# Remote controlled lake weed harvester

**Who and why**
- Pond owners, lake associations and park crews clear weed by hand or hire large manned boats.
- They want a small unmanned boat that one person drives from the bank by radio. It lifts weed, carries it and drops it ashore.
- We build about 30 a year, each against a customer's order.

**Work**
- Pickup at least 750 mm wide, down to 650 mm below the surface.
- Payload 227 kg of wet weed, with at least 0.2 m³ below the top of the sides. Allow 15 kg on the pickup.
- Unload afloat, at a bank or trailer, within 30 seconds and without forks.
- Float empty in 150 mm of water, pickup raised.
- Run four hours per charge, at 24 V to suit our chargers.

**Limits**
- Trailer bed: 4,000 x 1,700 mm.
- Mass without weed: 200 kg.

**Rough use**
- Stay upright with the full load split 70 to 30 across the boat.
- Survive the lowered pickup striking a stump at 0.4 m/s, fully loaded.
- Fresh water, rain, sun, 0 to 45 °C.
- The operator must see from the bank how full it is.

**Safety and service**
- A red stop button aboard. Loss of radio stops all motion, and nothing restarts by itself.
- Owners change belts, battery and motors with hand tools.

**Money**
- Sale price about 18,000 euros. Materials and bought parts under 6,000.
- Tooling under 15,000 in all.

**Our means**
- A general fabrication shop with machining, welding, sheet work, plastics work and printing. Outside suppliers offer castings, mouldings, cutting, gears, coatings and electronics.

The designer's answer:

## What the loads come to

At the brief's limits the boat weighs 200 + 227 = 427 kg. The design mass is 188 kg, so the working figure is 415 kg.

The uneven load heels the boat with 227 × (0.7 − 0.3) × 0.22 m = 20 kg·m. The stump strike carries ½ × 415 × 0.4² = 33 J.

## Driving through weed in 150 mm of water

Propellers wind up weed and need depth. A stern wheel would stand where the load must leave. I choose a paddle wheel on each side, which also steers by difference in speed.

Each wheel is 560 mm across and 114 wide, with ten vanes. Its lowest point is 60 mm above the float's bottom, so the floats ground first.

A 24 V worm gearmotor gives 17 N·m at 100 rpm, or about 70 N of thrust at a 0.24 m radius. Empty, the wheels dip only some 55 mm and give perhaps half of that.

The wheel overhangs its outer bearing by about 73 mm. A 1,000 N knock then puts 73 N·m into the 20 mm stainless shaft, or 93 MPa. Two flange bearings take most of this and spare the gearbox.

## Two floats from one mould

A single hull would need a mould twice as wide. Two identical floats, 1,880 × 620 mm and 290 deep below the deck, share one. Injection tooling of that size would break the tooling budget, so they are rotationally moulded in HDPE with a 5 mm wall.

Together they hold about 590 litres against 415 kg. Ribs stiffen the bottom, the bow is raked to ride over weed, and the stern is full because the bunk's weight lies there. The end fixing holes are slots, because moulded length varies and grows in the sun.

Left hollow, a holed float would flood and could capsize the boat. So the moulder fills both with closed-cell foam: 590 litres at 30 kg/m³ add 18 kg, and on 2 × 1.88 × 0.62 m of float sink the boat about 8 mm.

## A floor that unloads itself

A tipping bin needs height and throws 227 kg on to the stern at once. A belt as the bunk's floor unloads gradually, and can move the heap to correct trim.

The belt is 864 mm wide with 1,992 mm between rollers. The stern roller's axis lies 302 mm behind the floats, to reach over a bank.

Sliding on polyethylene strips at a friction of 0.3, the load needs 227 × 9.81 × 0.3 = 670 N. On the 40 mm roller radius that is 27 N·m; the gearmotor gives 40. At 30 rpm the belt runs 0.13 m/s and clears the bunk in 16 s.

Clear polycarbonate walls rise 150 mm above the belt and show the load. They enclose 1.815 × 0.934 × 0.15 = 0.25 m³.

## Lifting weed from below

The intake is a second belt on a ramp with 1,540 mm between rollers, open-meshed to drain. At its steepest, 51 degrees, 15 kg of weed needs 147 × (0.78 + 0.3 × 0.63) = 142 N, or about 6 N·m before drag. Its gearmotor gives 12.

Holding weed there by friction alone would take 0.78/0.63 = 1.24, beyond wet weed on rubber, so the belt carries 16 cleats. They stand 10 mm high, because with the relief springs fully in the belt passes some 14 mm from the floats' bows.

The head roller has sealed bearings. The foot roller works under water, so it runs on stainless stubs in acetal bushes.

A winch would need a gantry over the mouth, and its cable goes slack when the foot lands. One central actuator would stand in the belt's way. So the ramp hangs between two gallows, with a self-locking 1,500 N actuator outside each rail. From level to 51 degrees they use 187 of their 200 mm stroke. Their lever is shortest with the ramp level, 158 mm, and gives 2 × 1,500 × 0.158 = 475 N·m. The loaded ramp needs about 266 by estimate, 6 of them for the cleats.

## Letting the foot hit a stump

With rigid actuators and 5 mm of flex, 33 J means a mean force of 6,600 N at the foot. So each actuator stands on an acetal plunger backed by a stainless spring. It starts to give at about 800 N and stops after 24 mm, at 1,510 N. The pair takes up 2 × (800 + 1,510)/2 × 0.024 = 55 J, while the foot swings back about 140 mm.

The preload also has to hold up the loaded ramp. Level, it gives about 265 N·m against the estimated 266, so with the full 15 kg the ramp just starts to sag on its springs. A heavier clump, or one near the foot, makes it sag further.

## Frame: straight tube and flat plate

The 30 mm square tube and the intake rails weigh about 21 kg in aluminium. The same sections in steel add 40 kg and bring the boat to 228, over the limit. So the frame is 6061 tube, sawn, drilled in jigs and TIG welded.

Two rails a side, one 35 mm above the other, lie outside the belt. Five bearers carry the strips; three cross members and six outriggers hold the floats. Gallows posts are 30 mm square with a 5 mm wall and a leaning strut, because the actuators can pull at their stall while the intake rests on a trailer. At 25 mm square they would reach near 100 MPa by estimate. Welded 6061 yields near 110, so a post could fail and drop the ramp; at 30 mm it reaches about 63.

At 30 boats a year, laser-cut plate, routed sheet, turned shafts and folded trays need little tooling. Sleeves inside the bolted rails stop the bolts from crushing them.

## Power, leads and stopping

Four hours at a mean 300 W takes 1,200 Wh, so I buy a 24 V, 50 Ah lithium battery. It sits in a marine box on the right, opposite the control box. All drives together draw 57 A at their ratings; the controller cuts back at 80, below the battery's 100 A protection.

Gearmotors, actuators, bearings, contactor, radio, camera and enclosure are also bought. The board carries six fused motor bridges and sensors for trim and heel.

Four cables cross in an open trough inside the bunk belt. Most of the others follow the rails, tied to barrel and motors so that no loose length reaches a wheel, with slack at the intake's pivot. Motor and actuator leads unplug outside the box.

One contact of the stop button opens the contactor's coil circuit; the other clears a latch. Only the handset's arming switch, with sticks centred, sets it again.

## Building it and mending it

The frame is welded first, then bolted to the floats. Paddle drives, strips and bunk rollers follow, then relief springs, intake and actuators. Walls, control box and battery come last.

Belts are laced in place. Their take-ups move 10 mm in for lacing and 25 out for tension. Gearmotors are screwed on; to reach a paddle's, the wheel comes off first.

## Check against the brief

- **Pickup width:** met, 864 mm against 750.
- **Depth:** about 698 mm at the belt's lowest point with a full, even load. Each degree further by the stern lifts the foot some 30 mm, so with the load well aft it falls short of 650 before the trim sensor acts at 8 degrees. A tighter limit or a longer ramp must be worked out, and tested.
- **Payload:** met on volume of float, with about 175 litres spare. Freeboard is the weak spot: a full, even load leaves the stern deck only some 10 mm dry by estimate, and a load lying aft puts it under. The trim sensor stops the bunk belt only beyond 8 degrees, with the deck already under, so the deeper floats must keep it dry.
- **Bunk volume:** met, 0.25 m³ against 0.2.
- **15 kg on the pickup:** drive met; the springs have no margin with the ramp level, and the hold of 10 mm cleats on the weed at 51 degrees may be thin. A higher preload is to be worked out, and room at the bows for taller cleats. Both to be tested.
- **Unloading:** 16 s against 30, met. Afloat, the stern deck may lie some 8 mm under and the belt's end only some 77 mm above the water, so the bank or trailer bed must lie lower; to be tested. Higher ones are a miss: will you always land lower, or shall we price a loading belt for the shore?
- **Shallow water:** about 131 mm draught against 150, to be tested.
- **Four hours, 24 V:** voltage met, four hours not shown. 1,200 Wh is just enough at a mean of 300 W, with no reserve, and that mean is assumed. The draw has to be worked out and tested, and the battery sized to it.
- **Trailer:** met on 4,000 x 1,700 mm. 3,632 mm with the ramp level, both take-ups fully out and a cleat at the very front, 1,533 over the hub screws.
- **Mass:** met, 188 kg against 200: 170 as drawn and 18 of foam. That leaves 12 for deeper floats.
- **70 to 30 split:** missed. The load heels the boat with 20 kg·m against an estimated 21: hollow floats would give 23, and the foam takes that down with the spare volume, 23 × 175/190 = 21. The intake belt stops at 4 degrees of heel. That is too little against capsizing beside someone: the floats must be deeper, by how much to be worked out with mass (foam included), draught, wheel dip and pickup depth, as they also lift the foot, which has only some 48 mm to spare.
- **Stump:** not shown. If both springs share the blow they take 55 J, less about 16 that the sinking ramp itself puts in, against 33. But paddles still driving at their rating add up to 2 × 70 × 0.14 = 20 J, so stronger springs or a cut-off for the paddles must be worked out. The rails at the lift pins and the gallows posts, the latter near 63 MPa by estimate at stall, need a load test.
- **Water, sun, temperature:** sealed drives, stainless and room for plastic to grow; to be tested.
- **Seeing the load:** met, clear walls.
- **Stop and radio loss:** provided, to be tested.
- **Hand-tool service:** met, with laced belts, a plugged battery and screwed drives.
- **Cost:** not costed. Before release, materials and bought parts must be priced against 6,000 euros, and tooling against 15,000. One float mould, stock tube and bought drives serve it.

Foam-filled or not, the floats must be looked over before each launch.

The deeper floats are not in the model that follows yet, and they hold up its release.

design.py (build123d, millimetres) builds the pieces and their assembly, and ends with product, the parts list, where each made piece names the folder of its shop programs. Its other words: bodies: what moves as one, the first standing still; joins: how the copies of a body hold; joints: a tree, each at 0 in the pose drawn; stops: copies that meet at the end of a range; loops: pins that close a linkage; couples: gears, screws, belts and cables; springs: their two ends; cables: drawn only; order: each copy with the way it comes from, and how far; show: about six seconds of the product at work; stands: false if it is held, hung or bolted down; carries: the load of its use; yearly: how many are made in a year; spec: the ratings, loads, sizes and flows of such a product; drives: what moves each axis; tools: tool points with their payload. Part 1 of 4:

FILE: design.py
"""Remote controlled lake weed harvester: two floats, two paddle wheels, a lifting intake belt and a bunk belt."""

import functools
import math

from build123d import *

# Hull sizes: x runs aft from the paddle axle, y to the right of the keel line, z up from the paddle axle.

SIDES = LEFT, RIGHT = -1, 1
ON_BASE = (Align.CENTER, Align.CENTER, Align.MIN)
HANGING = (Align.CENTER, Align.CENTER, Align.MAX)

# Stock: tube as width, height and wall; plate; holes for screws
FRAME_TUBE = (30, 30, 3)
POST_TUBE = (25, 25, 3)
GALLOWS_TUBE = (*FRAME_TUBE[:2], 5)  # the gallows posts bear the actuators' stall: as wide as the rail under them, with a heavier wall
RAMP_TUBE = (50, 25, 3)
WING_TUBE = (20, 20, 2)
TUBE, POST, WING = FRAME_TUBE[0], POST_TUBE[0], WING_TUBE[0]
PLATE = 8
SHEET = 3
M4_HOLE, M6_HOLE, M8_HOLE = 4.5, 6.6, 9
VENT = 4  # lets weld gas and rain out of a closed tube
STRIP_PILOT, NET_PILOT = 3.8, 3.3

# Floats
FLOAT_X = (-730, 1150)
FLOAT_Y = 315
FLOAT_W = 620
FLOAT_H = 290  # both floats hold about 590 litres, and the empty boat's wheels still dip 54
FLOAT_WALL = 5
FLOAT_CORNER, FLOAT_EDGE, FLOAT_BLEND, FLOAT_DRAFT = 50, 16, 11, 2
RAKE_L, RAKE_H = 600, 90  # the bow's bottom rides over weed, and the deep, full stern carries the bunk's load
FOREDECK_L, FOREDECK_DROP, KNUCKLE_R = 200, 95, 200  # room for the lowered intake and its actuators as they give way
HUMP_W, HUMP_H, HUMP_CORNER, HUMP_FLARE, HUMP_FRONT, HUMP_GAP = 264, 30, 40, 12, -625, 80  # reserve buoyancy between the frame's tubes, under the belt
FLANGE_H = 36
CROSS_X = (-440, 380, 995)  # the frame's cross members, each bolted down over a deep flute
SPARE_FLUTE_X = (550, 820)  # beside the wheel the side is smooth, so that no weed lodges there
FLUTE_W, FLUTE_CORNER, FLUTE_ROOF, FLUTE_FLARE = 80, 24, 14, 5
FLUTE_DEEP, BOLT_FLUTE_DEEP, BOLT_FLUTE_W = 32, 78, 100  # deep only where a bolt stands
NOTCH_R, NOTCH_DEEP = 16, 10  # spare fixing notches in the flange, over the other flutes
STERN_FLUTE_Y = (-190, 0, 190)
RIB_R, RIB_DEEP, RIB_PITCH = 36, 30, 205  # cross ribs hold the float's bottom against the water
RIB_X = (*range(CROSS_X[0], CROSS_X[1], RIB_PITCH), *CROSS_X[1:], *SPARE_FLUTE_X)
FLOAT_BOLT_Y, FLOAT_HOLE, FLOAT_HOLE_BLEND, FLOAT_WASHER_D, FLOAT_WASHER_T = 272, 18, 9, 50, 3
FLOAT_SLOT = 22  # the middle bolts fix a float; slots at the end bolts take 1% of moulding scatter and its growth in the sun
FLOAT_SLEEVE_L = FLANGE_H - 1.5  # a bolt nips even the thinnest moulded flange before it seats on its sleeve
FLOAT_VENT_X, FLOAT_VENT_D, VENT_BOSS_D, VENT_BOSS_H = 1065, 18, 30, 14  # a breather keeps the float from swelling in the sun

# Frame
DECK_Z = -50
LOWER_Z = DECK_Z + TUBE / 2
LOWER_TOP = DECK_Z + TUBE
BUNK_Z = 30
BUNK_TOP = BUNK_Z + TUBE / 2
RAIL_Y = 485
RAIL_IN, RAIL_OUT = RAIL_Y - TUBE / 2, RAIL_Y + TUBE / 2
LOWER_X = (-735, 1160)
BUNK_X = (-510, 1392)
HUMP_X = list(zip([HUMP_FRONT] + [x + HUMP_GAP / 2 for x in CROSS_X[:-1]], [x - HUMP_GAP / 2 for x in CROSS_X]))
OUTRIGGER_END = 615
HEAD_WAY = 18  # a float bolt's head goes through a tube's top wall and seats inside, under the belt's way
RISER_X = (-380, 550, 1140)
BEARER_X = [-410 + 410 * k for k in range(5)]
PIVOT_X, PIVOT_Z, PIVOT_D = -600, 235, 16
GALLOWS_X, GALLOWS_TOP, GALLOWS_END = LOWER_X[0] + TUBE / 2, PIVOT_Z + 15, PIVOT_X + 18
RAIL_DRAIN_X = GALLOWS_X + 6  # drains the gallows post and the plugged rail under it
STRUT_W, STRUT_LEAN, STRUT_TOP = 18, 30, 115  # the gusset's slim strut leans on the gallows post
GUSSET_L, GUSSET_TOE, GUSSET_BLEND = 300, 8, 5  # its tail leads the actuators' pull into both rails

# Bunk walls, posts and mast
WALL_X, WALL_Z, WALL_T, WALL_CORNER = (-420, 1395), (47, 222), 3, 12
WALL_SCREW_Z, WALL_HOLE = (90, 198), 13  # the wall grows in the sun
POST_SLEEVE_D, POST_SLEEVE_BORE = 10, 7  # sleeves take the screws' pull off wall and post
POST_HOLE, WALL_GRIP, MAST_GRIP = POST_SLEEVE_D + 0.2, WALL_T + POST, WALL_T + 2 * POST
POST_Y = RAIL_IN + POST / 2
POST_X, POST_TOP = (-185, 285, 1275), 218
TALL_POST_X, TALL_POST_TOP, TALL_POST_HOLE_Z = 737, 338, 305
LEAN_POST_X, LEAN_POST_L, LEAN = 515, 218, 12
POST_FOOT_X, POST_FOOT_BOLT_X = (435, 630), (455, 610)
BOX_POST_X = (850, 1065)
MAST_X, MAST_Z = POST_X[1], (50, 622)
MAST_Y = RAIL_IN + 1.5 * POST
CAMERA_W, CAMERA_H, CAMERA_L, CAMERA_HOOD, CAMERA_RISE, CAMERA_DIP = 46, 46, 44, 26, 36, 20
YOKE_W, YOKE_BEND = 24, 3

# Rollers and belts
BELT_W, BELT_T = 864, 2
BAND_W, BAND_T = 35, 1  # welded along both edges of the intake belt
CLEATS, CLEAT_H, CLEAT_T = 8, 10, 6  # on each run of the intake belt, low enough to clear the floats' bows
GUIDE_Y = BELT_W / 2 + 3  # the faces that keep a belt on its track, nearer to it than anything else
ROLLER_R, ROLLER_L = 40, 868
ROLLER_TUBE_D, ROLLER_WALL = 76, 3
PLUG_SEAT_D, PLUG_PLAY, LEAD_IN = 72, 0.04, 0.4  # a plug stops on the shoulder of a bored seat
PLUG_T, PLUG_HUB_D, PLUG_HUB_L, PLUG_PIN_Z, PLUG_PIN_D = 14, 40, 22, 26, 6
PLUG_DRAIN_D, PLUG_DRAINS = 6, [(-27, 0), (27, 0)]  # water runs out of the roller
PLUG_Y = ROLLER_L / 2 - PLUG_T
SHAFT_D, SHAFT_PLAY = 20, 0.02  # h7 in the bearings
KEY_W, KEY_L, KEY_SEAT, KEY_HUB = 6, 32, 3.5, 2.8  # DIN 6885 A
END_TAP_L, END_DRILL_L, END_SINK = 18, 24, 9
RELIEF_D, RELIEF_W, RUN_OUT = 6, 2.5, 2.7  # an M8 thread ends in a relief; an M12 runs out under its washer
STERN_X, FRONT_X = 1452, -540
STRIP_W, STRIP_H, STRIP_SINK, STRIP_SLOT, STRIP_HOLE, STRIP_HEAD = 20, 25, 10, 10, 5.5, 11
BUNK_STRIP_X = (-480, 1390)
BUNK_STRIP_PITCH = (GUIDE_Y - STRIP_W / 2) / 3  # the outer strips carry the belt's edges, and close the gap to the edge strips
BUNK_STRIP_Y = tuple(k * BUNK_STRIP_PITCH for k in range(-3, 4))
EDGE_STRIP_Y, EDGE_STRIP_H = tuple(side * (GUIDE_Y + STRIP_W / 2) for side in SIDES), 32  # they stand above the belt and keep it on its track
BUNK_STRIP_SCREW_X = BEARER_X[::2]
STRIP_SEAT = STRIP_H - STRIP_SINK
SHOE_Y, SHOE_SCREW_Y = (65, 435), (100, 400)  # shoes on the cross members carry the bunk belt's return run
SHOE_W, SHOE_H, SHOE_SEAT, SHOE_BEVEL = 40, BUNK_Z - ROLLER_R - BELT_T - LOWER_TOP, 3, 9

# Intake: s runs down the ramp from the head roller, h stands square to the belt
SLOPE = 36
SLOPE_LEAST, SLOPE_MOST = 0, 51
RAMP_L = 1540
PIVOT_S, PIVOT_H = 112, 50
RAMP_S = (50, RAMP_L - 40)
RAMP_OUT = RAIL_IN - PLATE
RAMP_IN = RAMP_OUT - RAMP_TUBE[1]
RAMP_Y = (RAMP_IN + RAMP_OUT) / 2
RAMP_TOP = RAMP_TUBE[0] / 2
RUNG_S = (150, 445, 875, 1305)
RAMP_STRIP_S, RAMP_STRIP_Y = (60, RAMP_L - 60), (-324, -108, 108, 324)
RAMP_STRIP_SCREW_S = (RUNG_S[0], RUNG_S[2], RUNG_S[3])
GUIDE_L, GUIDE_W, GUIDE_H, GUIDE_MITRE, GUIDE_SCREWS = 340, 25, 35, 45, (-120, 120)
GUIDE_S = (335, 1075)  # the lower ones lie on and under the rail, and guide both runs
GUIDE_OFF = RAMP_Y - GUIDE_Y - GUIDE_W / 2
LUG_BASE, LUG_R = 70, 20
PIVOT_BUSH_D, PIVOT_FLANGE_D, PIVOT_FLANGE_T = 22, 30, 6.5
PIVOT_HEAD_D, PIVOT_HEAD_T, PIVOT_GRIP, PIVOT_THREAD_L = 24, 5, POST + 2 * PLATE + 1, 19
FLATS, FLATS_L = 21, 12  # a spanner holds each pin against its lock nut
HEAD_BOLT_S, HEAD_BLOCK_S, HEAD_PLATE_CORNER = (70, 105), (55, 120), 6
CRUSH_D, CRUSH_BORE, NIP = 14, M8_HOLE, 0.3  # a bolt nips its tube, then seats on a sleeve in it
CRUSH_HOLE = CRUSH_D + 0.2
EAR_H, EAR_R, EAR_HOLE = 85, 14, 10

# Wings
WING_POST_X, WING_POST_TOP = -1580, 40
WING_RAIL_Z, WING_DROP = -5, 3
WING_STAY_Z, WING_STAY_D = -100, 5
WING_Y = RAMP_OUT - WING / 2  # wings and nets stand behind the belt's guides
CROSS_BAR_Y = (-470, 560)
NET_T, NET_MESH, NET_STRAND, NET_HEM, NET_LAP = 1.5, 25, 3, 16, 5
NET_RAIL_SCREWS, NET_POST_SCREWS = (60, 310, 560), (200, 400)
NET_RAMP_SCREWS, NET_SCREW_H, NET_ROOM = (760, 1150), 14, 17

# Bearing plates and take-ups
PLATE_R, PLATE_TAIL, PLATE_BLEND, PLATE_BORE = 50, 40, 20, 30
SLACK_OFF, TAKE_UP, TAKE_UP_BOLTS, TAKE_UP_TAIL = 10, 25, (95, 150), 188  # a roller moves in to lace its belt, and out to tension it
FRONT_BOLTS, FRONT_TAIL = (50, 85), 100
BUSH_PLATE_R, BUSH_D, BUSH_BORE, BUSH_L, BUSH_FLANGE_D, BUSH_FLANGE_T = 25, 25, 20.2, 14, 38, 5
JACK_S, JACK_OFF, JACK_L, JACK_NUT_H = 210, 12, 55, 5.2  # threaded to its head, and far enough off the rail for a ring spanner
JACK_LUG_W, JACK_LUG_H, JACK_PAD_H, JACK_PAD_S = 22, 28, 22, TAKE_UP_TAIL + PLATE

# Flanged bearing unit for a 20 shaft, light series
BEARING_L, BEARING_W, BEARING_BOLTS, BEARING_FLANGE, BEARING_HUB, BEARING_H = 90, 55, 71, 8, 16, 22
BEARING_HOLE, BEARING_RING_D, GRUB_Z, GRUB_D = 10, 30, 19, 5

# Worm gearmotor with a hollow shaft
GEARBOX_R, GEARBOX_W, GEARBOX_CENTRES, GEARBOX_PCD, GEARBOX_TAP_L = 45, 78, 50, 75, 14
HOLLOW_D, WORM_R = 35, 21
SPIGOT_D, SPIGOT_H, SPIGOT_PLAY = 45, 2, 0.04  # centres the gearbox in its plate's H7 bore
HOLLOW_L = GEARBOX_W + 2 * SPIGOT_H
MOTOR_R, MOTOR_Y, MOTOR_CAP = 40, (55, 192), 13
MOTOR_GLAND_D, MOTOR_GLAND_L = 16, 20
TIE_ROD_D, TIE_ROD_EAR, END_SHIELD = 7, 12, 10  # the intake motor is drawn together from outside
MOTOR_LEAD_Y = MOTOR_Y[1] + MOTOR_CAP + MOTOR_GLAND_L
GEARBOX_Y = RAIL_OUT + PLATE + GEARBOX_W / 2

# Paddle wheels
WHEEL_R, WHEEL_OUT, WHEEL_W, DISC_T = 280, 760, 114, 8
WHEEL_IN = WHEEL_OUT - WHEEL_W
VANES, VANE_TAB, VANE_PLAY, ROUTER_R = 10, 60, 0.2, 3.5
VANE_DEEP = 140
HUB_PCD, HUB_PHASE = 65, 55
HUB_D, HUB_FLANGE, HUB_WAIST, HUB_SPIGOT_D, HUB_SEAT, HUB_BORE = 84, 14, 44, 36, 60, 27
TIE_X, SPACER_D, SPACER_L = 90, 20, BEARING_H + GEARBOX_W + SPIGOT_H + 0.5
SPACER_TAP_L, SPACER_DRILL_L, FLOATING_HOLE = 24, 30, 11  # the shaft finds the outer plate's place before its screws are tightened
PADDLE_PLATE_L, PADDLE_PLATE_H, PADDLE_PLATE_R = 210, 92, 10
OUTER_PLATE_Y = RAIL_OUT + PLATE + SPACER_L
PADDLE_GEARBOX_Y = OUTER_PLATE_Y - GEARBOX_W / 2
HUB_Y = OUTER_PLATE_Y + PLATE + BEARING_H
PADDLE_SHAFT_Y = (RAIL_OUT + PLATE + 1, HUB_Y + HUB_SEAT)
PADDLE_KEY_Y = (PADDLE_GEARBOX_Y, HUB_Y + HUB_SEAT / 2)
IDLER_STUB_L = RAMP_OUT + BUSH_L - PLUG_Y
PLAIN_STUB_L = RAIL_OUT + 2 - PLUG_Y
DRIVE_STUB_L = GEARBOX_Y + HOLLOW_L / 2 - PLUG_Y
SLEEVE_D, SLEEVE_BORE, SLEEVE_L = 28, 20.2, PLATE - SPIGOT_H + 0.5  # between a bearing and its gearbox

# Lift actuators
ACTUATOR_X, ACTUATOR_Y, ACTUATOR_Z = CROSS_X[0], 533, 22
ACTUATOR_SHUT, ACTUATOR_STROKE, ACTUATOR_NEWTONS = 380, 200, 1500
ACTUATOR_PIN, ACTUATOR_EYE, ACTUATOR_ROD, ACTUATOR_TUBE = 12, 22, 22, 34
ACTUATOR_GEAR, ACTUATOR_MOTOR, ACTUATOR_OFF, ACTUATOR_CAN = (28, 58), 38, 38, 70
FORK_GAP, FORK_W, FORK_HOLE = ACTUATOR_EYE + 2, 40, ACTUATOR_PIN + 0.2
CLIP_GROOVE, CLIP_GROOVE_W, CLIP_T = 9, 1.15, 1.1  # DIN 6799
LIFT_S, LIFT_SHANK, LIFT_BODY, LIFT_THREAD_L, LIFT_END_L = 500, 22, 28, 22, 13
LIFT_BOSS_D, LIFT_BOSS_L = 32, RAMP_TUBE[1] + 10  # welded through both walls of the rail
LIFT_BOSS_Y = RAMP_Y + LIFT_BOSS_L / 2

# Lengths run aft from the actuator's pin
GIVE = 24
BARREL_D, BARREL_BORE, BARREL_MOUTH, BARREL_LAND, BARREL_DRAIN = 50, 44, 38, 8, 10
PLUNGER_PLAY, PLUNGER_END, FORK_REACH = 0.8, 93, 14
PLUNGER_PIN_D, PLUNGER_PIN_L, PLUNGER_PIN_Z, BARREL_SLOT = 8, 55, 68, 8.5
SPRING_WIRE, SPRING_D, SPRING_COILS, SPRING_FREE, SPRING_L = 6.5, 40, 14, 172, 145  # 30 N/mm: 800 N at rest only just holds up the loaded intake, and the stop comes at 1510
BARREL_END = PLUNGER_END + SPRING_L

# Control box, its local x aft, y up and z outboard from the middle of its back
BOX_X, BOX_Z = 957, 175
BOX_L, BOX_H, BOX_D, BOX_LID, BOX_WALL, BOX_CORNER, BOX_RIM = 320, 230, 100, 20, 4, 14, 7
LID_SCREWS = [(x, y) for x in (-147, 0, 147) for y in (-102, 102)]
LID_SEAT, GASKET_T, GASKET_GAP = 8, 2, 1.6
BOX_BOLTS = [(x - BOX_X, z - BOX_Z) for x in BOX_POST_X for z in WALL_SCREW_Z]
GLAND_Z = 76
MOTOR_SOCKET_Y = (75, 25, -25, -75)  # right paddle, left paddle, intake, bunk
BATTERY_GLAND_X, ACTUATOR_SOCKET_X = (-122, -82), (70, 115)
CAMERA_SOCKET_Y = 8
SOCKET_FLANGE, SOCKET_NOSE, SOCKET_TAIL, ROUND_PLUG_L, CAMERA_PLUG_L = 4, 10, BOX_WALL + 8, 42, 50
SEAL_T, SEAL_GAP = 1.5, 1.25
BREATHER_X = -30
STOP_X, SWITCH_X, BUTTON_Z = 58, -37, 62
PANEL_L, PANEL_H, PANEL_T, PANEL_Z, PANEL_NOTCH = 296, 186, 4, 16, 8
PANEL_SCREWS = [(x, y) for x in (-138, 138) for y in (-78, 78)]
PANEL_TOP = PANEL_Z + PANEL_T
STANDOFF_D, STANDOFF_L = 4.2, 12
CONTACTOR_AT, CONTACTOR_SCREWS, CONTACTOR_H, CONTACTOR_STUDS = (-108, -22), 54, 44, 20
RECEIVER_AT, FUSE_AT, UNIT_SCREWS = (-108, 62), (-108, 28), 56

# Controller board
BOARD_AT, BOARD_L, BOARD_H, BOARD_T, BOARD_R, BOARD_HOLE = (32, -2), 200, 176, 1.6, 3, 3.2
BOARD_Z = PANEL_Z + STANDOFF_L
BOARD_SCREWS = [(x, y) for x in (-95, -22, 80) for y in (-83, -28, 28, 83)]  # one stands near each fuse and plug
BRIDGE_Y, OUTLET_X = [70 - 28 * k for k in range(6)], 66  # right paddle, left paddle, intake, bunk, right and left actuator
POWER_SOCKETS = [(OUTLET_X, y) for y in BRIDGE_Y[:4]]
LIFT_SOCKETS = [(OUTLET_X, y) for y in BRIDGE_Y[4:]]
SIGNAL_SOCKET, AUXILIARY_SOCKET, STOP_SOCKET = (-88, 54), (-88, 34), (-88, -4)  # receiver, camera and stop circuit: no plug fits another's socket
STOP_PITCH = (4.2, 5.5)  # Mini-Fit Jr
SUPPLY_STUDS = [(-84, -38), (-84, -64)]  # plus and minus
SUPPLY_BLOCK, SUPPLY_BLOCK_H, SUPPLY_STUD_H, SUPPLY_PIN_D = 10, 7, 18, 1.6
SUPPLY_PINS = [(2.54 * (i - 1.5), 2.54 * (k - 1.5)) for i in range(4) for k in range(4)]
POWER_PITCH, POWER_PIN_D = 7.2, 4.5  # XT60
POWER_PINS = [(x, y + side * POWER_PITCH / 2) for x, y in POWER_SOCKETS for side in SIDES]
SOCKET_H, PLUG_H = 12, 10

# Battery
BATTERY_X, BATTERY_Y = 780, 625
BATTERY_L, BATTERY_W, BATTERY_H, BATTERY_POSTS = 260, 168, 211, [(100, -45), (100, 45)]  # group 24
CASE_L, CASE_W, CASE_H, CASE_WALL, CASE_DRAFT, CASE_CORNER = 285, 190, 200, 3, 2, 14
CASE_LID_L, CASE_LID_W, CASE_LID_Z, CASE_SHOULDER, CASE_CROWN = 362, 224, (165, 262), 215, 280
PAD_L, PAD_W = 140, 130  # holds the battery down
STRAP_W, STRAP_T = 38, 2
BUCKLE_L, BUCKLE_W, BUCKLE_H, BUCKLE_Y = 70, 48, 13, -45
ARM_X, ARM_END = (BATTERY_X - 100, BATTERY_X + 100), 725
TRAY_L, TRAY_W, TRAY_LIP, TRAY_BEND, TRAY_CORNER, TRAY_DRAIN = CASE_L + 7, CASE_W + 7, 28, 3, 14, 12  # its lips stop the case
TRAY_TOP = LOWER_TOP + SHEET
COUPLER_X, COUPLER_L, COUPLER_W, COUPLER_T, COUPLER_LAP, COUPLER_PITCH = 1055, 48, 37, 16, 15, 16  # SB50 connector: swaps, isolates and charges the battery
COUPLER_SCREWS, COUPLER_PILOT = [(22, -9.5), (22, 9.5)], 2.3

# Harness
MOTOR_CABLE, LIFT_CABLE, BATTERY_CABLE, CAMERA_CABLE, FLAT_LEAD, WIRE = 8, 7, 8, 4, 4, 2.5
DUCT_X, DUCT_W, DUCT_H, DUCT_BEND, DUCT_PITCH = 945, 70, 43, 3, 8.5  # an open trough takes the cables across, inside the bunk belt
DUCT_FLOOR_Y, DUCT_FLOOR_Z = 440, -3  # its floor ends short of the rails, so that a plug 25 across goes out between them
DUCT_EAR_Z = BUNK_Z - TUBE / 2 - DUCT_FLOOR_Z
GROMMET_T, GROMMET_DEEP = 1, 8
DUCT_Z = DUCT_FLOOR_Z + SHEET + GROMMET_T + MOTOR_CABLE / 2
LOOM_Y, LOOM_R = 514, 13
LOOM_TIES, MAST_TIE_Z = ((350, 0), (-150, 90)), (300, 560)  # x, and how far the bundle is turned up round the rail
TIE_W, TIE_T = 4.8, 1.3
BARREL_TIE_X, MOTOR_TIE_Y = -315, 170  # ties on the left spring barrel and on the motors keep their leads out of the wheels
CAN_R, TIED_LEAD_R = MOTOR_R - 1, MOTOR_CABLE / 2 + 0.3


def sin(degrees):
    return math.sin(math.radians(degrees))


def cos(degrees):
    return math.cos(math.radians(degrees))


def tan(degrees):
    return math.tan(math.radians(degrees))


def ramp(slope=SLOPE):
    """The intake in the hull: origin on the head roller's axis, x up the slope."""
    return Pos(PIVOT_X, 0, PIVOT_Z) * Rot(0, -slope, 0) * Pos(PIVOT_S, 0, -PIVOT_H)


def on_ramp(s, y=0, h=0, slope=SLOPE):
    return (ramp(slope) * Pos(-s, y, h)).position


def actuator_line(slope=SLOPE):
    return on_ramp(LIFT_S, slope=slope) - Vector(ACTUATOR_X, 0, ACTUATOR_Z)


def to_ramp_top(x, z, heading):
    """How far a line from x, z runs, rising by heading, until it meets the top of the intake's rail."""
    height = (ramp().inverse() * Pos(x, 0, z)).position.Z
    return (height - RAMP_TOP) / sin(SLOPE - heading)


RAMP = ramp()
AXLE_Z = ROLLER_R + BELT_T + BAND_T - on_ramp(RAMP_L).Z
HULL = Pos(0, 0, AXLE_Z)
ACTUATOR_OUT = actuator_line().length - ACTUATOR_SHUT
WING_ROOT_X = WING_POST_X + WING / 2
WING_POST_L = to_ramp_top(WING_POST_X, WING_POST_TOP, -90)
WING_RAIL_L = to_ramp_top(WING_ROOT_X, WING_RAIL_Z, -WING_DROP)
WING_STAY_L = to_ramp_top(WING_ROOT_X, WING_STAY_Z, -WING_DROP)
MITRES = {"leaning post": (-LEAN, 0), "wing post": (0, -SLOPE), "wing rail": (-WING_DROP, 90 - SLOPE - WING_DROP)}
LEAN_SCREWS = [(z - BUNK_TOP - PLATE) / cos(LEAN) for z in WALL_SCREW_Z]
WALL_SCREWS = [(x, z) for x in (POST_X[0], POST_X[2], TALL_POST_X) for z in WALL_SCREW_Z] + [(LEAN_POST_X + s * sin(LEAN), z) for s, z in zip(LEAN_SCREWS, WALL_SCREW_Z)]
MAST_SCREWS = [(MAST_X, z) for z in WALL_SCREW_Z]
BOX_SCREWS = [(x, z) for x in BOX_POST_X for z in WALL_SCREW_Z]
NET_SCREWS = ([(WING_ROOT_X + s * cos(WING_DROP), WING_RAIL_Z - s * sin(WING_DROP)) for s in NET_RAIL_SCREWS]
              + [(WING_POST_X, WING_POST_TOP - s) for s in NET_POST_SCREWS]
              + [(on_ramp(s, 0, NET_SCREW_H).X, on_ramp(s, 0, NET_SCREW_H).Z) for s in NET_RAMP_SCREWS])
GEARBOX_SCREWS = [(GEARBOX_PCD / 2 * cos(a), GEARBOX_PCD / 2 * sin(a)) for a in (45, 135, 225, 315)]
BEARING_SCREWS = [(-BEARING_BOLTS / 2, 0), (BEARING_BOLTS / 2, 0)]
TIE_BOLTS = [(x, z) for x in (-TIE_X, TIE_X) for z in (LOWER_Z, BUNK_Z)]
HUB_BOLTS = [(HUB_PCD / 2 * cos(HUB_PHASE + a), HUB_PCD / 2 * sin(HUB_PHASE + a)) for a in (0, 90, 180, 270)]
CONTACTOR_HOLES = [(CONTACTOR_AT[0], CONTACTOR_AT[1] + k * CONTACTOR_SCREWS / 2) for k in SIDES]
UNIT_HOLES = CONTACTOR_HOLES + [(x + k * UNIT_SCREWS / 2, y) for x, y in (RECEIVER_AT, FUSE_AT) for k in SIDES]
STANDOFFS = [(BOARD_AT[0] + x, BOARD_AT[1] + y) for x, y in BOARD_SCREWS]


# ---------------------------------------------------------------- shared features

def tube(section, start, end, through=(), across=(), top=(), mitres=(0, 0)):
    """Box tube along x. Holes (x, y, d) go through it along z or into its top wall; holes (x, d) go across it along y."""
    width, height, wall = section
    lean = [width / 2 * tan(angle) for angle in mitres]
    with BuildPart() as piece:
        with BuildSketch():
            Polygon((start - lean[0], -width / 2), (end - lean[1], -width / 2), (end + lean[1], width / 2), (start + lean[0], width / 2), align=None)
        extrude(amount=height / 2, both=True)
        with Locations(((start + end) / 2, 0)):
            Box(end - start + 4 * width, width - 2 * wall, height - 2 * wall, mode=Mode.SUBTRACT)
        for x, y, d in through:
            with Locations((x, y)):
                Cylinder(d / 2, height, mode=Mode.SUBTRACT)
        for x, y, d in top:
            with Locations((x, y, height / 2)):
                Cylinder(d / 2, wall, align=HANGING, mode=Mode.SUBTRACT)
        for x, d in across:
            with Locations((x, 0)):
                Cylinder(d / 2, width, rotation=(90, 0, 0), mode=Mode.SUBTRACT)
    return piece.part


def turned(profile):
    """A round piece about z from its half section, as (diameter, z) corners."""
    with BuildPart() as piece:
        with BuildSketch(Plane.XZ):
            Polygon(*[(d / 2, z) for d, z in profile], align=None)
        revolve(axis=Axis.Z)
    return piece.part


def bushing(outside, inside, length):
    with BuildPart() as piece:
        Cylinder(outside / 2, length, align=ON_BASE)
        Hole(inside / 2)
    return piece.part


def holes(points, d):
    with BuildSketch() as sketch:
        with Locations(*points):
            Circle(d / 2)
    return sketch.sketch


def plate(outline, *cutouts, thickness=PLATE):
    with BuildPart() as piece:
        with BuildSketch():
            add(outline)
            for cutout in cutouts:
                add(cutout, mode=Mode.SUBTRACT)
        extrude(amount=thickness)
    return piece.part


def rounded(length, height, radius):
    with BuildSketch() as sketch:
        RectangleRounded(length, height, radius)
    return sketch.sketch


# ---------------------------------------------------------------- floats

def float_tub(inset):
    bow, stern = FLOAT_X
    draft, half = tan(FLOAT_DRAFT), FLOAT_W / 2
    knuckles = [(bow + RAKE_L, -FLOAT_H), (bow + FOREDECK_L, 0)]
    with BuildPart() as tub:
        with BuildSketch(Plane.XZ):
            Polygon((bow, -FOREDECK_DROP), (bow + (FLOAT_H - RAKE_H - FOREDECK_DROP) * draft, RAKE_H - FLOAT_H), knuckles[0], (stern - FLOAT_H * draft, -FLOAT_H), (stern, 0), knuckles[1], align=None)
        extrude(amount=half, both=True)
        with BuildSketch(Plane.YZ):
            Polygon((-half, 0), (FLOAT_H * draft - half, -FLOAT_H), (half - FLOAT_H * draft, -FLOAT_H), (half, 0), align=None)
        extrude(amount=stern - bow, both=True, mode=Mode.INTERSECT)
        fillet(tub.edges().filter_by(Axis.Z, tolerance=2 * FLOAT_DRAFT), FLOAT_CORNER)
        fillet([tub.edges().filter_by(Axis.Y).sort_by_distance((x, 0, z))[0] for x, z in knuckles], KNUCKLE_R)
        fillet(creases(tub.part), FLOAT_EDGE)
        if inset:
            offset(amount=-inset)
    return tub.part


def flared_block(length, width, corner, top, depth, flare, roof, grow):
    """A rounded block that widens downward, with all its faces moved out by grow."""
    wider = grow * tan(45 - flare / 2)
    with BuildPart() as block:
        with BuildSketch(Plane.XY.offset(top + grow)):
            RectangleRounded(length + 2 * wider, width + 2 * wider, corner + wider)
        extrude(amount=-depth, taper=-flare)
        fillet(block.edges().group_by(Axis.Z)[-1], roof + grow)
    return block.part


def float_flute(width, inset):
    return flared_block(width, 2 * BOLT_FLUTE_DEEP, FLUTE_CORNER, -FLANGE_H, FLOAT_H, FLUTE_FLARE, FLUTE_ROOF, inset)


def float_hump(length, inset):
    return flared_block(length, HUMP_W, HUMP_CORNER, HUMP_H, HUMP_H + FOREDECK_DROP, HUMP_FLARE, FLOAT_EDGE, -inset)


def float_bottom(x):
    """The height of the bottom, which rises toward the bow."""
    return max(0, FLOAT_X[0] + RAKE_L - x) * RAKE_H / RAKE_L - FLOAT_H


def creases(part):
    """The edges at which two faces meet at an angle."""
    faces = {}
    for face in part.faces():
        for edge in face.edges():
            faces.setdefault(edge, []).append(face)
    return [edge for edge, pair in faces.items() if len(pair) == 2 and pair[0].normal_at(edge @ 0.5).get_angle(pair[1].normal_at(edge @ 0.5)) > 5]


@functools.cache
def float_body(inset=0):
    """The float's skin, or with an inset the room inside it. The deck lies on z = 0."""
    tub, flute, bolt_flute = float_tub(inset), float_flute(FLUTE_W, inset), float_flute(BOLT_FLUTE_W, inset)
    shallow, half = BOLT_FLUTE_DEEP - FLUTE_DEEP, FLOAT_W / 2
    humps = [((start + end) / 2, float_hump(end - start, inset)) for start, end in HUMP_X]
    with BuildPart() as body:
        add(tub)
        for x, hump in humps:
            with Locations((x, 0)):
                add(hump)
        fillet(creases(body.part), FLOAT_BLEND + inset)
        with Locations(*[(x, side * half) for x in CROSS_X for side in SIDES]):
            add(bolt_flute, mode=Mode.SUBTRACT)
        with Locations(*[(x, side * (half + shallow)) for x in SPARE_FLUTE_X for side in SIDES], *[Location((FLOAT_X[1] + shallow, y), 90) for y in STERN_FLUTE_Y]):
            add(flute, mode=Mode.SUBTRACT)
        fillet(creases(body.part), FLOAT_BLEND - inset)
        with BuildSketch(Plane.XZ):
            with Locations(*[(x, float_bottom(x) + RIB_DEEP - RIB_R) for x in RIB_X]):
                Circle(RIB_R + inset)
        extrude(amount=half, both=True, mode=Mode.SUBTRACT)
        with BuildSketch(Plane.XY.offset(FLOAT_BLEND)):
            with Locations(*[(CROSS_X[1], side * FLOAT_BOLT_Y) for side in SIDES]):
                Circle(FLOAT_HOLE / 2 + inset)
            with Locations(*[(x, side * FLOAT_BOLT_Y) for x in CROSS_X[::2] for side in SIDES]):
                SlotCenterToCenter(FLOAT_SLOT, FLOAT_HOLE + 2 * inset)
            with Locations(*[(x, side * (half + NOTCH_R - NOTCH_DEEP)) for x in SPARE_FLUTE_X for side in SIDES]):
                Circle(NOTCH_R + inset)
        extrude(amount=-FLANGE_H - 2 * FLOAT_BLEND, mode=Mode.SUBTRACT)
        fillet(creases(body.part), FLOAT_HOLE_BLEND - inset)
    return body.part


def make_float():
    """The moulder fills it with closed-cell foam, which is not drawn."""
    skin, room = float_body(), float_body(FLOAT_WALL)
    with BuildPart() as shell:
        add(skin)
        add(room, mode=Mode.SUBTRACT)
        with Locations((FLOAT_VENT_X, 0)):
            Hole(FLOAT_VENT_D / 2, 2 * FLOAT_WALL)
    return shell.part


def make_float_sleeve():
    return bushing(CRUSH_D, CRUSH_BORE, FLOAT_SLEEVE_L)


# ---------------------------------------------------------------- welded frame

def make_lower_rail():
    return tube(FRAME_TUBE, *LOWER_X, through=[(side * TIE_X, 0, CRUSH_HOLE) for side in SIDES], across=[(RAIL_DRAIN_X, VENT)])


def make_bunk_rail():
    bolts = [FRONT_X + s for s in FRONT_BOLTS] + [-TIE_X, TIE_X] + [STERN_X - s for s in TAKE_UP_BOLTS]
    pilots = [(COUPLER_X + x, y, COUPLER_PILOT) for x, y in COUPLER_SCREWS]  # through both walls, so that a rail fits either side
    return tube(FRAME_TUBE, *BUNK_X, through=[(x, 0, CRUSH_HOLE) for x in bolts] + pilots, across=[(x, CRUSH_HOLE) for x in POST_FOOT_BOLT_X])


def make_rail_sleeve():
    return bushing(CRUSH_D, CRUSH_BORE, TUBE - NIP)


def make_cross_member():
    bolts, pilots = [side * (FLOAT_Y - FLOAT_BOLT_Y) for side in SIDES], [(side * y, 0, NET_PILOT) for y in SHOE_SCREW_Y for side in SIDES]
    return tube(FRAME_TUBE, -RAIL_IN, RAIL_IN, through=[(y, 0, M8_HOLE) for y in bolts] + [(0, 0, VENT)], top=[(y, 0, HEAD_WAY) for y in bolts] + pilots)


def make_outrigger():
    return tube(FRAME_TUBE, RAIL_OUT, OUTRIGGER_END, through=[(FLOAT_Y + FLOAT_BOLT_Y, 0, M8_HOLE)], top=[(FLOAT_Y + FLOAT_BOLT_Y, 0, HEAD_WAY)])


def make_riser():
    height = BUNK_Z - LOWER_Z - TUBE
    return tube(FRAME_TUBE, 0, height, through=[(height / 2, 0, VENT)])


def make_bearer():
    return tube(FRAME_TUBE, -RAIL_IN, RAIL_IN, through=[(BUNK_STRIP_PITCH / 2, 0, VENT)], top=[(y, 0, STRIP_PILOT) for y in BUNK_STRIP_Y + EDGE_STRIP_Y])


def make_cable_duct():
    """The ears of its sides reach on to the bunk rails."""
    inside = DUCT_W - 2 * SHEET
    with BuildPart() as trough:
        with BuildSketch(Plane.YZ):
            RectangleRounded(DUCT_W, 2 * DUCT_H, DUCT_BEND + SHEET, align=(Align.CENTER, Align.MIN))
            with Locations((0, SHEET)):
                RectangleRounded(inside, 2 * DUCT_H, DUCT_BEND, align=(Align.CENTER, Align.MIN), mode=Mode.SUBTRACT)
            Rectangle(DUCT_W, DUCT_H, align=(Align.CENTER, Align.MIN), mode=Mode.INTERSECT)
        extrude(amount=RAIL_IN, both=True)
        with BuildSketch(Plane.XZ):
            with GridLocations(2 * RAIL_IN, 0, 2, 1):
                RectangleRounded(2 * (RAIL_IN - DUCT_FLOOR_Y), 2 * DUCT_EAR_Z, SHEET)
        extrude(amount=DUCT_W, both=True, mode=Mode.SUBTRACT)
    return trough.part


def make_gallows_post():
    return tube(GALLOWS_TUBE, LOWER_TOP, GALLOWS_TOP)


def make_gallows_arm():
    return tube(POST_TUBE, GALLOWS_X + TUBE / 2, GALLOWS_END, through=[(PIVOT_X, 0, PIVOT_D + 0.2)])


def make_gusset():
    """A strut that leans on the gallows post, on a low tail that reaches in between the lower rail and the bunk rail."""
    tail, top, lean = BUNK_Z - TUBE / 2 - LOWER_TOP, STRUT_TOP - LOWER_TOP, tan(STRUT_LEAN)
    seat = top - (STRUT_W / cos(STRUT_LEAN) - GUSSET_TOE) / lean
    knee, crotch = (GUSSET_TOE + (top - tail) * lean, tail), ((seat - tail) * lean, tail)
    with BuildSketch() as outline:
        Polygon((GUSSET_TOE, 0), (GUSSET_L, 0), (GUSSET_L, tail), knee, (GUSSET_TOE, top), (0, top), (0, seat), crotch, (0, tail), (0, GUSSET_TOE), align=None)
        fillet([outline.vertices().sort_by_distance(corner)[0] for corner in (knee, crotch)], GUSSET_BLEND)
    return plate(outline.sketch)


def barrel_bracket():
    """About the barrel's axis, with x outboard; its back is welded to both rails."""
    back, side, low = RAIL_OUT - ACTUATOR_Y, BARREL_D / 2 + BARREL_LAND, LOWER_Z - TUBE / 3 - ACTUATOR_Z
    with BuildSketch() as outline:
        Polygon((back, low), (back + PLATE, low), (side, -side * tan(30)), (side, side), (back, side), align=None)
        fillet(outline.vertices().group_by(Axis.X)[-1], BARREL_D / 2)
    return outline.sketch


def make_actuator_lug():
    return plate(barrel_bracket(), holes([(0, 0)], BARREL_D + 0.3))


def make_barrel_cap():
    return plate(barrel_bracket(), holes([(0, (BARREL_DRAIN - BARREL_BORE) / 2)], BARREL_DRAIN))


BARREL_SLOT_Z, BARREL_SLOT_RUN = PLUNGER_PIN_Z + GIVE / 2, GIVE + PLUNGER_PIN_D - BARREL_SLOT


def make_spring_barrel():
    """The slots' ends stop the plunger's pin."""
    with BuildPart() as barrel:
        with Locations((0, 0, BARREL_MOUTH)):
            Cylinder(BARREL_D / 2, BARREL_END - BARREL_MOUTH, align=ON_BASE)
            Hole(BARREL_BORE / 2)
        with BuildSketch(Plane.YZ):
            with Locations((0, BARREL_SLOT_Z)):
                SlotCenterToCenter(BARREL_SLOT_RUN, BARREL_SLOT, rotation=90)
        extrude(amount=BARREL_D, both=True, mode=Mode.SUBTRACT)
    return barrel.part


def jack_outline(height):
    with BuildSketch() as outline:
        Rectangle(JACK_LUG_W, height, align=(Align.MIN, Align.CENTER))
        fillet(outline.vertices().group_by(Axis.X)[-1], 4)
    return outline.sketch


def make_jack_lug():
    return plate(jack_outline(JACK_LUG_H), holes([(JACK_OFF, 0)], 6))  # tapped M6


def make_jack_pad():
    """Welded across the tail of a take-up plate, for the jack screw's tip."""
    return plate(jack_outline(JACK_PAD_H))


def make_battery_arm():
    return tube(FRAME_TUBE, RAIL_OUT, ARM_END)


def post(top, *spare_holes):
    return tube(POST_TUBE, BUNK_TOP, top, through=[(z, 0, POST_HOLE) for z in WALL_SCREW_Z + spare_holes], across=[(BUNK_TOP + 10, VENT)])


def make_wall_post():
    return post(POST_TOP)


def make_tall_post():
    return post(TALL_POST_TOP, TALL_POST_HOLE_Z)


def make_leaning_post():
    return tube(POST_TUBE, 0, LEAN_POST_L, through=[(s, 0, POST_HOLE) for s in LEAN_SCREWS], across=[(12, VENT)], mitres=MITRES["leaning post"])


def make_post_foot():
    middle = sum(POST_FOOT_X) / 2
    return plate(rounded(POST_FOOT_X[1] - POST_FOOT_X[0], TUBE, 10), holes([(x - middle, 0) for x in POST_FOOT_BOLT_X], M8_HOLE))


def make_mast():
    return tube(POST_TUBE, *MAST_Z, through=[(z, 0, POST_HOLE) for z in WALL_SCREW_Z])


def make_post_sleeve():
    return bushing(POST_SLEEVE_D, POST_SLEEVE_BORE, WALL_GRIP)


def make_mast_sleeve():
    return bushing(POST_SLEEVE_D, POST_SLEEVE_BORE, MAST_GRIP)


def lip(width, height, bend, round_end=False):
    """A flange that bends up from a sheet on z = 0; the bend starts at x = 0."""
    outside = bend + SHEET
    with BuildPart() as flange:
        with BuildSketch(Plane.XZ):
            with Locations((0, outside)):
                Circle(outside)
                Circle(bend, mode=Mode.SUBTRACT)
            Rectangle(outside, outside, align=(Align.MIN, Align.MIN), mode=Mode.INTERSECT)
            with Locations((bend, outside)):
                Rectangle(SHEET, height - outside, align=(Align.MIN, Align.MIN))
        extrude(amount=width / 2, both=True)
        fillet(flange.edges().filter_by(Axis.X).group_by(Axis.Z)[-1], lip_corner(width, round_end))
    return flange.part


def lip_corner(width, round_end):
    return width / 2 - 2 if round_end else 6


def make_camera_yoke():
    base = CAMERA_W - 2 * YOKE_BEND
    cheek = lip(YOKE_W, CAMERA_RISE + YOKE_W / 2, YOKE_BEND, round_end=True)
    with BuildPart() as yoke:
        Box(base, YOKE_W, SHEET, align=ON_BASE)
        with PolarLocations(base / 2, 2):
            add(cheek)
        with Locations((0, 0, CAMERA_RISE)):
            Cylinder(M4_HOLE / 2, 2 * CAMERA_W, rotation=(0, 90, 0), mode=Mode.SUBTRACT)
    return yoke.part


def make_battery_tray():
    length, width = TRAY_L - 2 * TRAY_BEND, TRAY_W - 2 * TRAY_BEND
    end, side = lip(width - 2 * TRAY_CORNER, TRAY_LIP, TRAY_BEND), lip(length - 2 * TRAY_CORNER, TRAY_LIP, TRAY_BEND)
    with BuildPart() as tray:
        with BuildSketch():
            Rectangle(length, width - 2 * TRAY_CORNER)
            Rectangle(length - 2 * TRAY_CORNER, width)
            with GridLocations(length / 3, width / 2, 2, 2):
                Circle(TRAY_DRAIN / 2, mode=Mode.SUBTRACT)
        extrude(amount=SHEET)
        with PolarLocations(length / 2, 2):
            add(end)
        with PolarLocations(width / 2, 2, start_angle=90):
            add(side)
    return tray.part


# ---------------------------------------------------------------- bunk walls and slide strips

def wall(screws):
    with BuildSketch() as outline:
        with Locations((sum(WALL_X) / 2, sum(WALL_Z) / 2)):
            RectangleRounded(WALL_X[1] - WALL_X[0], WALL_Z[1] - WALL_Z[0], WALL_CORNER)
    return plate(outline.sketch, holes(screws, WALL_HOLE), thickness=WALL_T)


def make_left_wall():
    return wall(WALL_SCREWS + MAST_SCREWS + BOX_SCREWS)


def make_right_wall():
    return wall(WALL_SCREWS + MAST_SCREWS)


def slotted(blank, screws, seat=STRIP_SEAT):
    """A polyethylene bar with its screws sunk in slots, so that it can grow in the sun."""
    height = blank.bounding_box().size.Z
    with BuildPart() as bar:
        add(blank)
        for floor, width in ((seat, STRIP_HEAD), (0, STRIP_HOLE)):
            with BuildSketch(Plane.XY.offset(floor)):
                with Locations(*[(x, 0) for x in screws]):
                    SlotCenterToCenter(STRIP_SLOT, width)
            extrude(amount=height, mode=Mode.SUBTRACT)
    return bar.part


def strip(start, end, screws, height=STRIP_H):
    with BuildPart() as bar:
        with Locations(((start + end) / 2, 0)):
            Box(end - start, STRIP_W, height, align=ON_BASE)
    return slotted(bar.part, screws)


def make_bunk_strip():
    return strip(*BUNK_STRIP_X, BUNK_STRIP_SCREW_X)


def make_edge_strip():
    return strip(*BUNK_STRIP_X, BUNK_STRIP_SCREW_X, EDGE_STRIP_H)


def make_intake_strip():
    return strip(*RAMP_STRIP_S, RAMP_STRIP_SCREW_S)


def make_belt_guide():
    """It faces +y, and its mitred ends lead the belt's edge in."""
    with BuildPart() as bar:
        with BuildSketch():
            with Locations((0, GUIDE_OFF)):
                Trapezoid(GUIDE_L, GUIDE_W, 90 - GUIDE_MITRE)
        extrude(amount=GUIDE_H)
    return slotted(bar.part, GUIDE_SCREWS)


SHOE_FLANK = [(SHOE_W / 2, 0), (SHOE_W / 2, SHOE_SEAT), (SHOE_W / 2 - SHOE_BEVEL, SHOE_H)]
SHOE_SECTION = SHOE_FLANK + [(-y, z) for y, z in SHOE_FLANK[::-1]]


def make_return_shoe():
    """Its bevels lift the belt's lacing over it, either way."""
    with BuildPart() as bar:
        with BuildSketch(Plane.YZ.offset(SHOE_Y[0])):
            Polygon(*SHOE_SECTION, align=None)
        extrude(amount=SHOE_Y[1] - SHOE_Y[0])
    return slotted(bar.part, SHOE_SCREW_Y, SHOE_SEAT)


# ---------------------------------------------------------------- intake frame and wings

def make_intake_rail():
    bolts = [*HEAD_BOLT_S, *[RAMP_L - s for s in TAKE_UP_BOLTS]]
    through = [(-s, 0, CRUSH_HOLE) for s in bolts] + [(-LIFT_S, 0, LIFT_BOSS_D + 0.2)] + [(-s, NET_SCREW_H, NET_PILOT) for s in NET_RAMP_SCREWS]
    return tube(RAMP_TUBE, -RAMP_S[1], -RAMP_S[0], through=through, across=[(x - s, STRIP_PILOT) for s in GUIDE_S for x in GUIDE_SCREWS])


def make_crush_sleeve():
    return bushing(CRUSH_D, CRUSH_BORE, RAMP_TUBE[1] - NIP)


def make_lift_boss():
    return bushing(LIFT_BOSS_D, LIFT_SHANK, LIFT_BOSS_L)


def make_rung():
    return tube(FRAME_TUBE, -RAMP_IN, RAMP_IN, through=[(0, 0, VENT)], top=[(y, 0, STRIP_PILOT) for y in RAMP_STRIP_Y])


def make_pivot_lug():
    foot, toe = RAMP_TOP - PIVOT_H, 6
    with BuildSketch() as outline:
        with BuildLine():
            flank = Polyline((LUG_R * cos(30), LUG_R * sin(30)), (LUG_BASE / 2, foot + toe), (LUG_BASE / 2, foot), (-LUG_BASE / 2, foot), (-LUG_BASE / 2, foot + toe), (-LUG_R * cos(30), LUG_R * sin(30)))
            ThreePointArc(flank @ 1, (0, LUG_R), flank @ 0)
        make_face()
    return plate(outline.sketch, holes([(0, 0)], PIVOT_BUSH_D))


def make_wing_post():
    return tube(WING_TUBE, 0, WING_POST_L, through=[(s, 0, NET_PILOT) for s in NET_POST_SCREWS], across=[(WING_POST_L - 30, VENT)], mitres=MITRES["wing post"])


def make_wing_rail():
    return tube(WING_TUBE, 0, WING_RAIL_L, through=[(s, 0, NET_PILOT) for s in NET_RAIL_SCREWS], across=[(WING_RAIL_L - 45, VENT)], mitres=MITRES["wing rail"])


def make_wing_stay():
    lean = [WING_STAY_D * tan(angle) for angle in MITRES["wing rail"]]
    with BuildPart() as stay:
        with BuildSketch():
            Polygon((-lean[0], -WING_STAY_D), (WING_STAY_L - lean[1], -WING_STAY_D), (WING_STAY_L + lean[1], WING_STAY_D), (lean[0], WING_STAY_D), align=None)
        extrude(amount=WING_STAY_D, both=True)
        Cylinder(WING_STAY_D / 2, 3 * WING_STAY_L, rotation=(0, 90, 0), mode=Mode.INTERSECT)
    return stay.part


def make_cross_bar():
    return tube(WING_TUBE, *CROSS_BAR_Y)

def make_head_block():
    start, end = HEAD_BLOCK_S
    with BuildPart() as block:
        with Locations((-(start + end) / 2, 0)):
            Box(end - start, PLATE_TAIL, RAIL_OUT - RAMP_OUT, align=ON_BASE)
        with Locations(*[(-s, 0) for s in HEAD_BOLT_S]):
            Hole(M8_HOLE / 2)
    return block.part


# ---------------------------------------------------------------- bearing plates

def keyhole(head, tail, width, ear=False):
    """A round head on the shaft's axis with a tail toward -x that is bolted to a rail."""
    with BuildSketch() as outline:
        Circle(head)
        Rectangle(tail, width, align=(Align.MAX, Align.CENTER))
        if ear:
            with Locations((0, EAR_H / 2)):
                SlotCenterToCenter(EAR_H, 2 * EAR_R, rotation=90)
        fillet([v for v in outline.vertices() if abs(math.hypot(v.X, v.Y) - head) < 0.01 and abs(v.Y) > 1], PLATE_BLEND)
        fillet(outline.vertices().group_by(Axis.X)[0], 4)
    return outline.sketch


def take_up_slots():
    with BuildSketch() as slots:
        with Locations(*[((SLACK_OFF - TAKE_UP) / 2 - s, 0) for s in TAKE_UP_BOLTS]):
            SlotCenterToCenter(SLACK_OFF + TAKE_UP, M8_HOLE)
    return slots.sketch


def drive_holes():
    """The seat of the gearbox's spigot, its screws, and two holes tapped M8 for the bearing."""
    return holes([(0, 0)], SPIGOT_D), holes(GEARBOX_SCREWS, M6_HOLE), holes(BEARING_SCREWS, 8)


def make_stern_plate():
    return plate(keyhole(PLATE_R, TAKE_UP_TAIL, TUBE), take_up_slots(), *drive_holes())


def make_head_plate():
    """A flat bar just as wide as its bearing."""
    nose, tail = BEARING_L / 2, HEAD_BLOCK_S[1]
    with BuildSketch() as outline:
        with Locations(((nose - tail) / 2, 0)):
            RectangleRounded(nose + tail, BEARING_W, HEAD_PLATE_CORNER)
    return plate(outline.sketch, holes([(-s, 0) for s in HEAD_BOLT_S], M8_HOLE), holes([(0, 0)], PLATE_BORE), holes(BEARING_SCREWS, 8))


def make_head_motor_plate():
    return plate(keyhole(PLATE_R, HEAD_BLOCK_S[1], PLATE_TAIL, ear=True), holes([(-s, 0) for s in HEAD_BOLT_S], M8_HOLE), holes([(0, EAR_H)], EAR_HOLE), *drive_holes())


def make_foot_plate():
    return plate(keyhole(BUSH_PLATE_R, TAKE_UP_TAIL, TUBE), take_up_slots(), holes([(0, 0)], BUSH_D))


def make_front_plate():
    return plate(keyhole(BUSH_PLATE_R, FRONT_TAIL, TUBE), holes([(-s, 0) for s in FRONT_BOLTS], M8_HOLE), holes([(0, 0)], BUSH_D))


def make_inner_paddle_plate():
    return plate(rounded(PADDLE_PLATE_L, PADDLE_PLATE_H, PADDLE_PLATE_R), holes(TIE_BOLTS, M8_HOLE), holes([(0, 0)], PLATE_BORE), holes(BEARING_SCREWS, 8))


def make_outer_paddle_plate():
    return plate(rounded(PADDLE_PLATE_L, PADDLE_PLATE_H, PADDLE_PLATE_R), holes(TIE_BOLTS, FLOATING_HOLE), *drive_holes())


def make_spacer():
    """A pillar, tapped M8 at both ends."""
    with BuildPart() as pillar:
        Cylinder(SPACER_D / 2, SPACER_L, align=ON_BASE)
        with Locations(Pos(0, 0, SPACER_L), Rot(180, 0, 0)):
            CounterSinkHole(4, END_SINK / 2, SPACER_TAP_L, 90)
            Hole(3.4, SPACER_DRILL_L)
    return pillar.part


# ---------------------------------------------------------------- rollers, shafts, pins and bushes

def sleeve(outside, inside):
    with BuildPart() as piece:
        Cylinder(outside / 2, ROLLER_L)
        Hole(inside / 2)
    return piece.part


def make_roller_tube():
    blank = sleeve(ROLLER_TUBE_D, ROLLER_TUBE_D - 2 * ROLLER_WALL)
    with BuildPart() as piece:
        add(blank)
        with Locations(Pos(0, 0, ROLLER_L / 2), Rot(180, 0, 0) * Pos(0, 0, ROLLER_L / 2)):
            CounterSinkHole(PLUG_SEAT_D / 2, PLUG_SEAT_D / 2 + LEAD_IN, PLUG_T, 90)
    return piece.part


def make_lagging():
    return sleeve(2 * ROLLER_R, ROLLER_TUBE_D)


PLUG_D, PLUG_L = PLUG_SEAT_D - PLUG_PLAY, PLUG_T + PLUG_HUB_L
PLUG_OUTLINE = [(PLUG_HUB_D - 1, PLUG_L), (PLUG_HUB_D, PLUG_L - 0.5), (PLUG_HUB_D, PLUG_T), (PLUG_D, PLUG_T), (PLUG_D, 0)]


def make_roller_plug():
    """Both plugs of a roller are bored in line after welding."""
    blank = turned([(0, PLUG_L), *PLUG_OUTLINE, (0, 0)])
    with BuildPart() as plug:
        add(blank)
        chamfer(plug.edges().filter_by(GeomType.CIRCLE).sort_by(Axis.Z)[0], LEAD_IN)
        with Locations((0, 0, PLUG_L)):
            CounterSinkHole(SHAFT_D / 2, SHAFT_D / 2 + 0.5, counter_sink_angle=90)
        with Locations((0, 0, PLUG_PIN_Z)):
            Cylinder(PLUG_PIN_D / 2, PLUG_HUB_D, rotation=(90, 0, 0), mode=Mode.SUBTRACT)
        with Locations(*PLUG_DRAINS):
            Hole(PLUG_DRAIN_D / 2)
    return plug.part


def shaft_outline(length):
    d = SHAFT_D - SHAFT_PLAY
    return [(d - 2, length), (d, length - 1), (d, 1), (d - 2, 0)]


def shaft(length, keyways=(), cross_pin=False, tapped=False):
    """A 20 h7 shaft along z. Keyways, each between two centres, face +x; the outer end may be tapped M8."""
    blank = turned([(0, length), *shaft_outline(length), (0, 0)])
    with BuildPart() as piece:
        add(blank)
        for start, end in keyways:
            with BuildSketch(Plane.YZ.offset(SHAFT_D / 2 - KEY_SEAT)):
                with Locations((0, (start + end) / 2)):
                    SlotCenterToCenter(end - start, KEY_W, rotation=90)
            extrude(amount=KEY_SEAT, mode=Mode.SUBTRACT)
        if cross_pin:
            with Locations((0, 0, PLUG_PIN_Z)):
                Cylinder(PLUG_PIN_D / 2, SHAFT_D, rotation=(90, 0, 0), mode=Mode.SUBTRACT)
        if tapped:
            with Locations((0, 0, length)):
                CounterSinkHole(4, END_SINK / 2, END_TAP_L, 90)
                Hole(3.4, END_DRILL_L)
    return piece.part


KEY_RUN = KEY_L - KEY_W
DRIVE_KEYWAYS = [(DRIVE_STUB_L - KEY_L + KEY_W / 2 - 0.5, DRIVE_STUB_L + KEY_W)]  # open at the end: the key goes in when the stub is in its gearbox
PADDLE_SHAFT_L = PADDLE_SHAFT_Y[1] - PADDLE_SHAFT_Y[0]
PADDLE_KEYWAYS = [(y - PADDLE_SHAFT_Y[0] - KEY_RUN / 2, y - PADDLE_SHAFT_Y[0] + KEY_RUN / 2) for y in PADDLE_KEY_Y]


def make_idler_stub():
    return shaft(IDLER_STUB_L, cross_pin=True)


def make_plain_stub():
    return shaft(PLAIN_STUB_L, cross_pin=True)


def make_drive_stub():
    return shaft(DRIVE_STUB_L, DRIVE_KEYWAYS, cross_pin=True, tapped=True)


def make_paddle_shaft():
    return shaft(PADDLE_SHAFT_L, PADDLE_KEYWAYS, tapped=True)


SLEEVE_OUTLINE = [(SLEEVE_D - 1, SLEEVE_L), (SLEEVE_D, SLEEVE_L - 0.5), (SLEEVE_D, 0)]


def make_shaft_sleeve():
    return turned([(SLEEVE_BORE, SLEEVE_L), *SLEEVE_OUTLINE, (SLEEVE_BORE, 0)])


def bush_outline(d, length, flange_d, flange_t):
    d += 0.1  # pressed into its plate; the flange faces the piece beside it, which keeps the bush in
    return [(d - 1, length), (d, length - 1), (d, 0), (flange_d, 0), (flange_d, -flange_t)]


ROLLER_BUSH_OUTLINE = bush_outline(BUSH_D, BUSH_L, BUSH_FLANGE_D, BUSH_FLANGE_T)
PIVOT_BUSH_OUTLINE, PIVOT_BUSH_BORE = bush_outline(PIVOT_BUSH_D, PLATE, PIVOT_FLANGE_D, PIVOT_FLANGE_T), PIVOT_D + 0.2


def make_roller_bush():
    return turned([(BUSH_BORE, BUSH_L), *ROLLER_BUSH_OUTLINE, (BUSH_BORE, -BUSH_FLANGE_T)])


def make_pivot_bush():
    return turned([(PIVOT_BUSH_BORE, PLATE), *PIVOT_BUSH_OUTLINE, (PIVOT_BUSH_BORE, -PIVOT_FLANGE_T)])


def stud_outline(thread, shoulder, length, d):
    """A threaded end with its lead-in, and the chamfered shoulder of the seat behind it."""
    return [(thread - 2, shoulder + length), (thread, shoulder + length - 1), (thread, shoulder), (d - 1, shoulder), (d, shoulder - 0.5)]


PIVOT_PIN_OUTLINE = [*stud_outline(12, PIVOT_GRIP, PIVOT_THREAD_L, PIVOT_D - 0.05), (PIVOT_D - 0.05, 0), (PIVOT_HEAD_D, 0), (PIVOT_HEAD_D, -PIVOT_HEAD_T)]
LIFT_SHANK_L = LIFT_BOSS_L - 0.5
LIFT_BODY_L = ACTUATOR_Y - FORK_GAP / 2 - LIFT_BOSS_Y
LIFT_PIN_INNER = [*stud_outline(12, LIFT_SHANK_L, LIFT_THREAD_L, LIFT_SHANK - 0.05), (LIFT_SHANK - 0.05, 0), (LIFT_BODY, 0)]
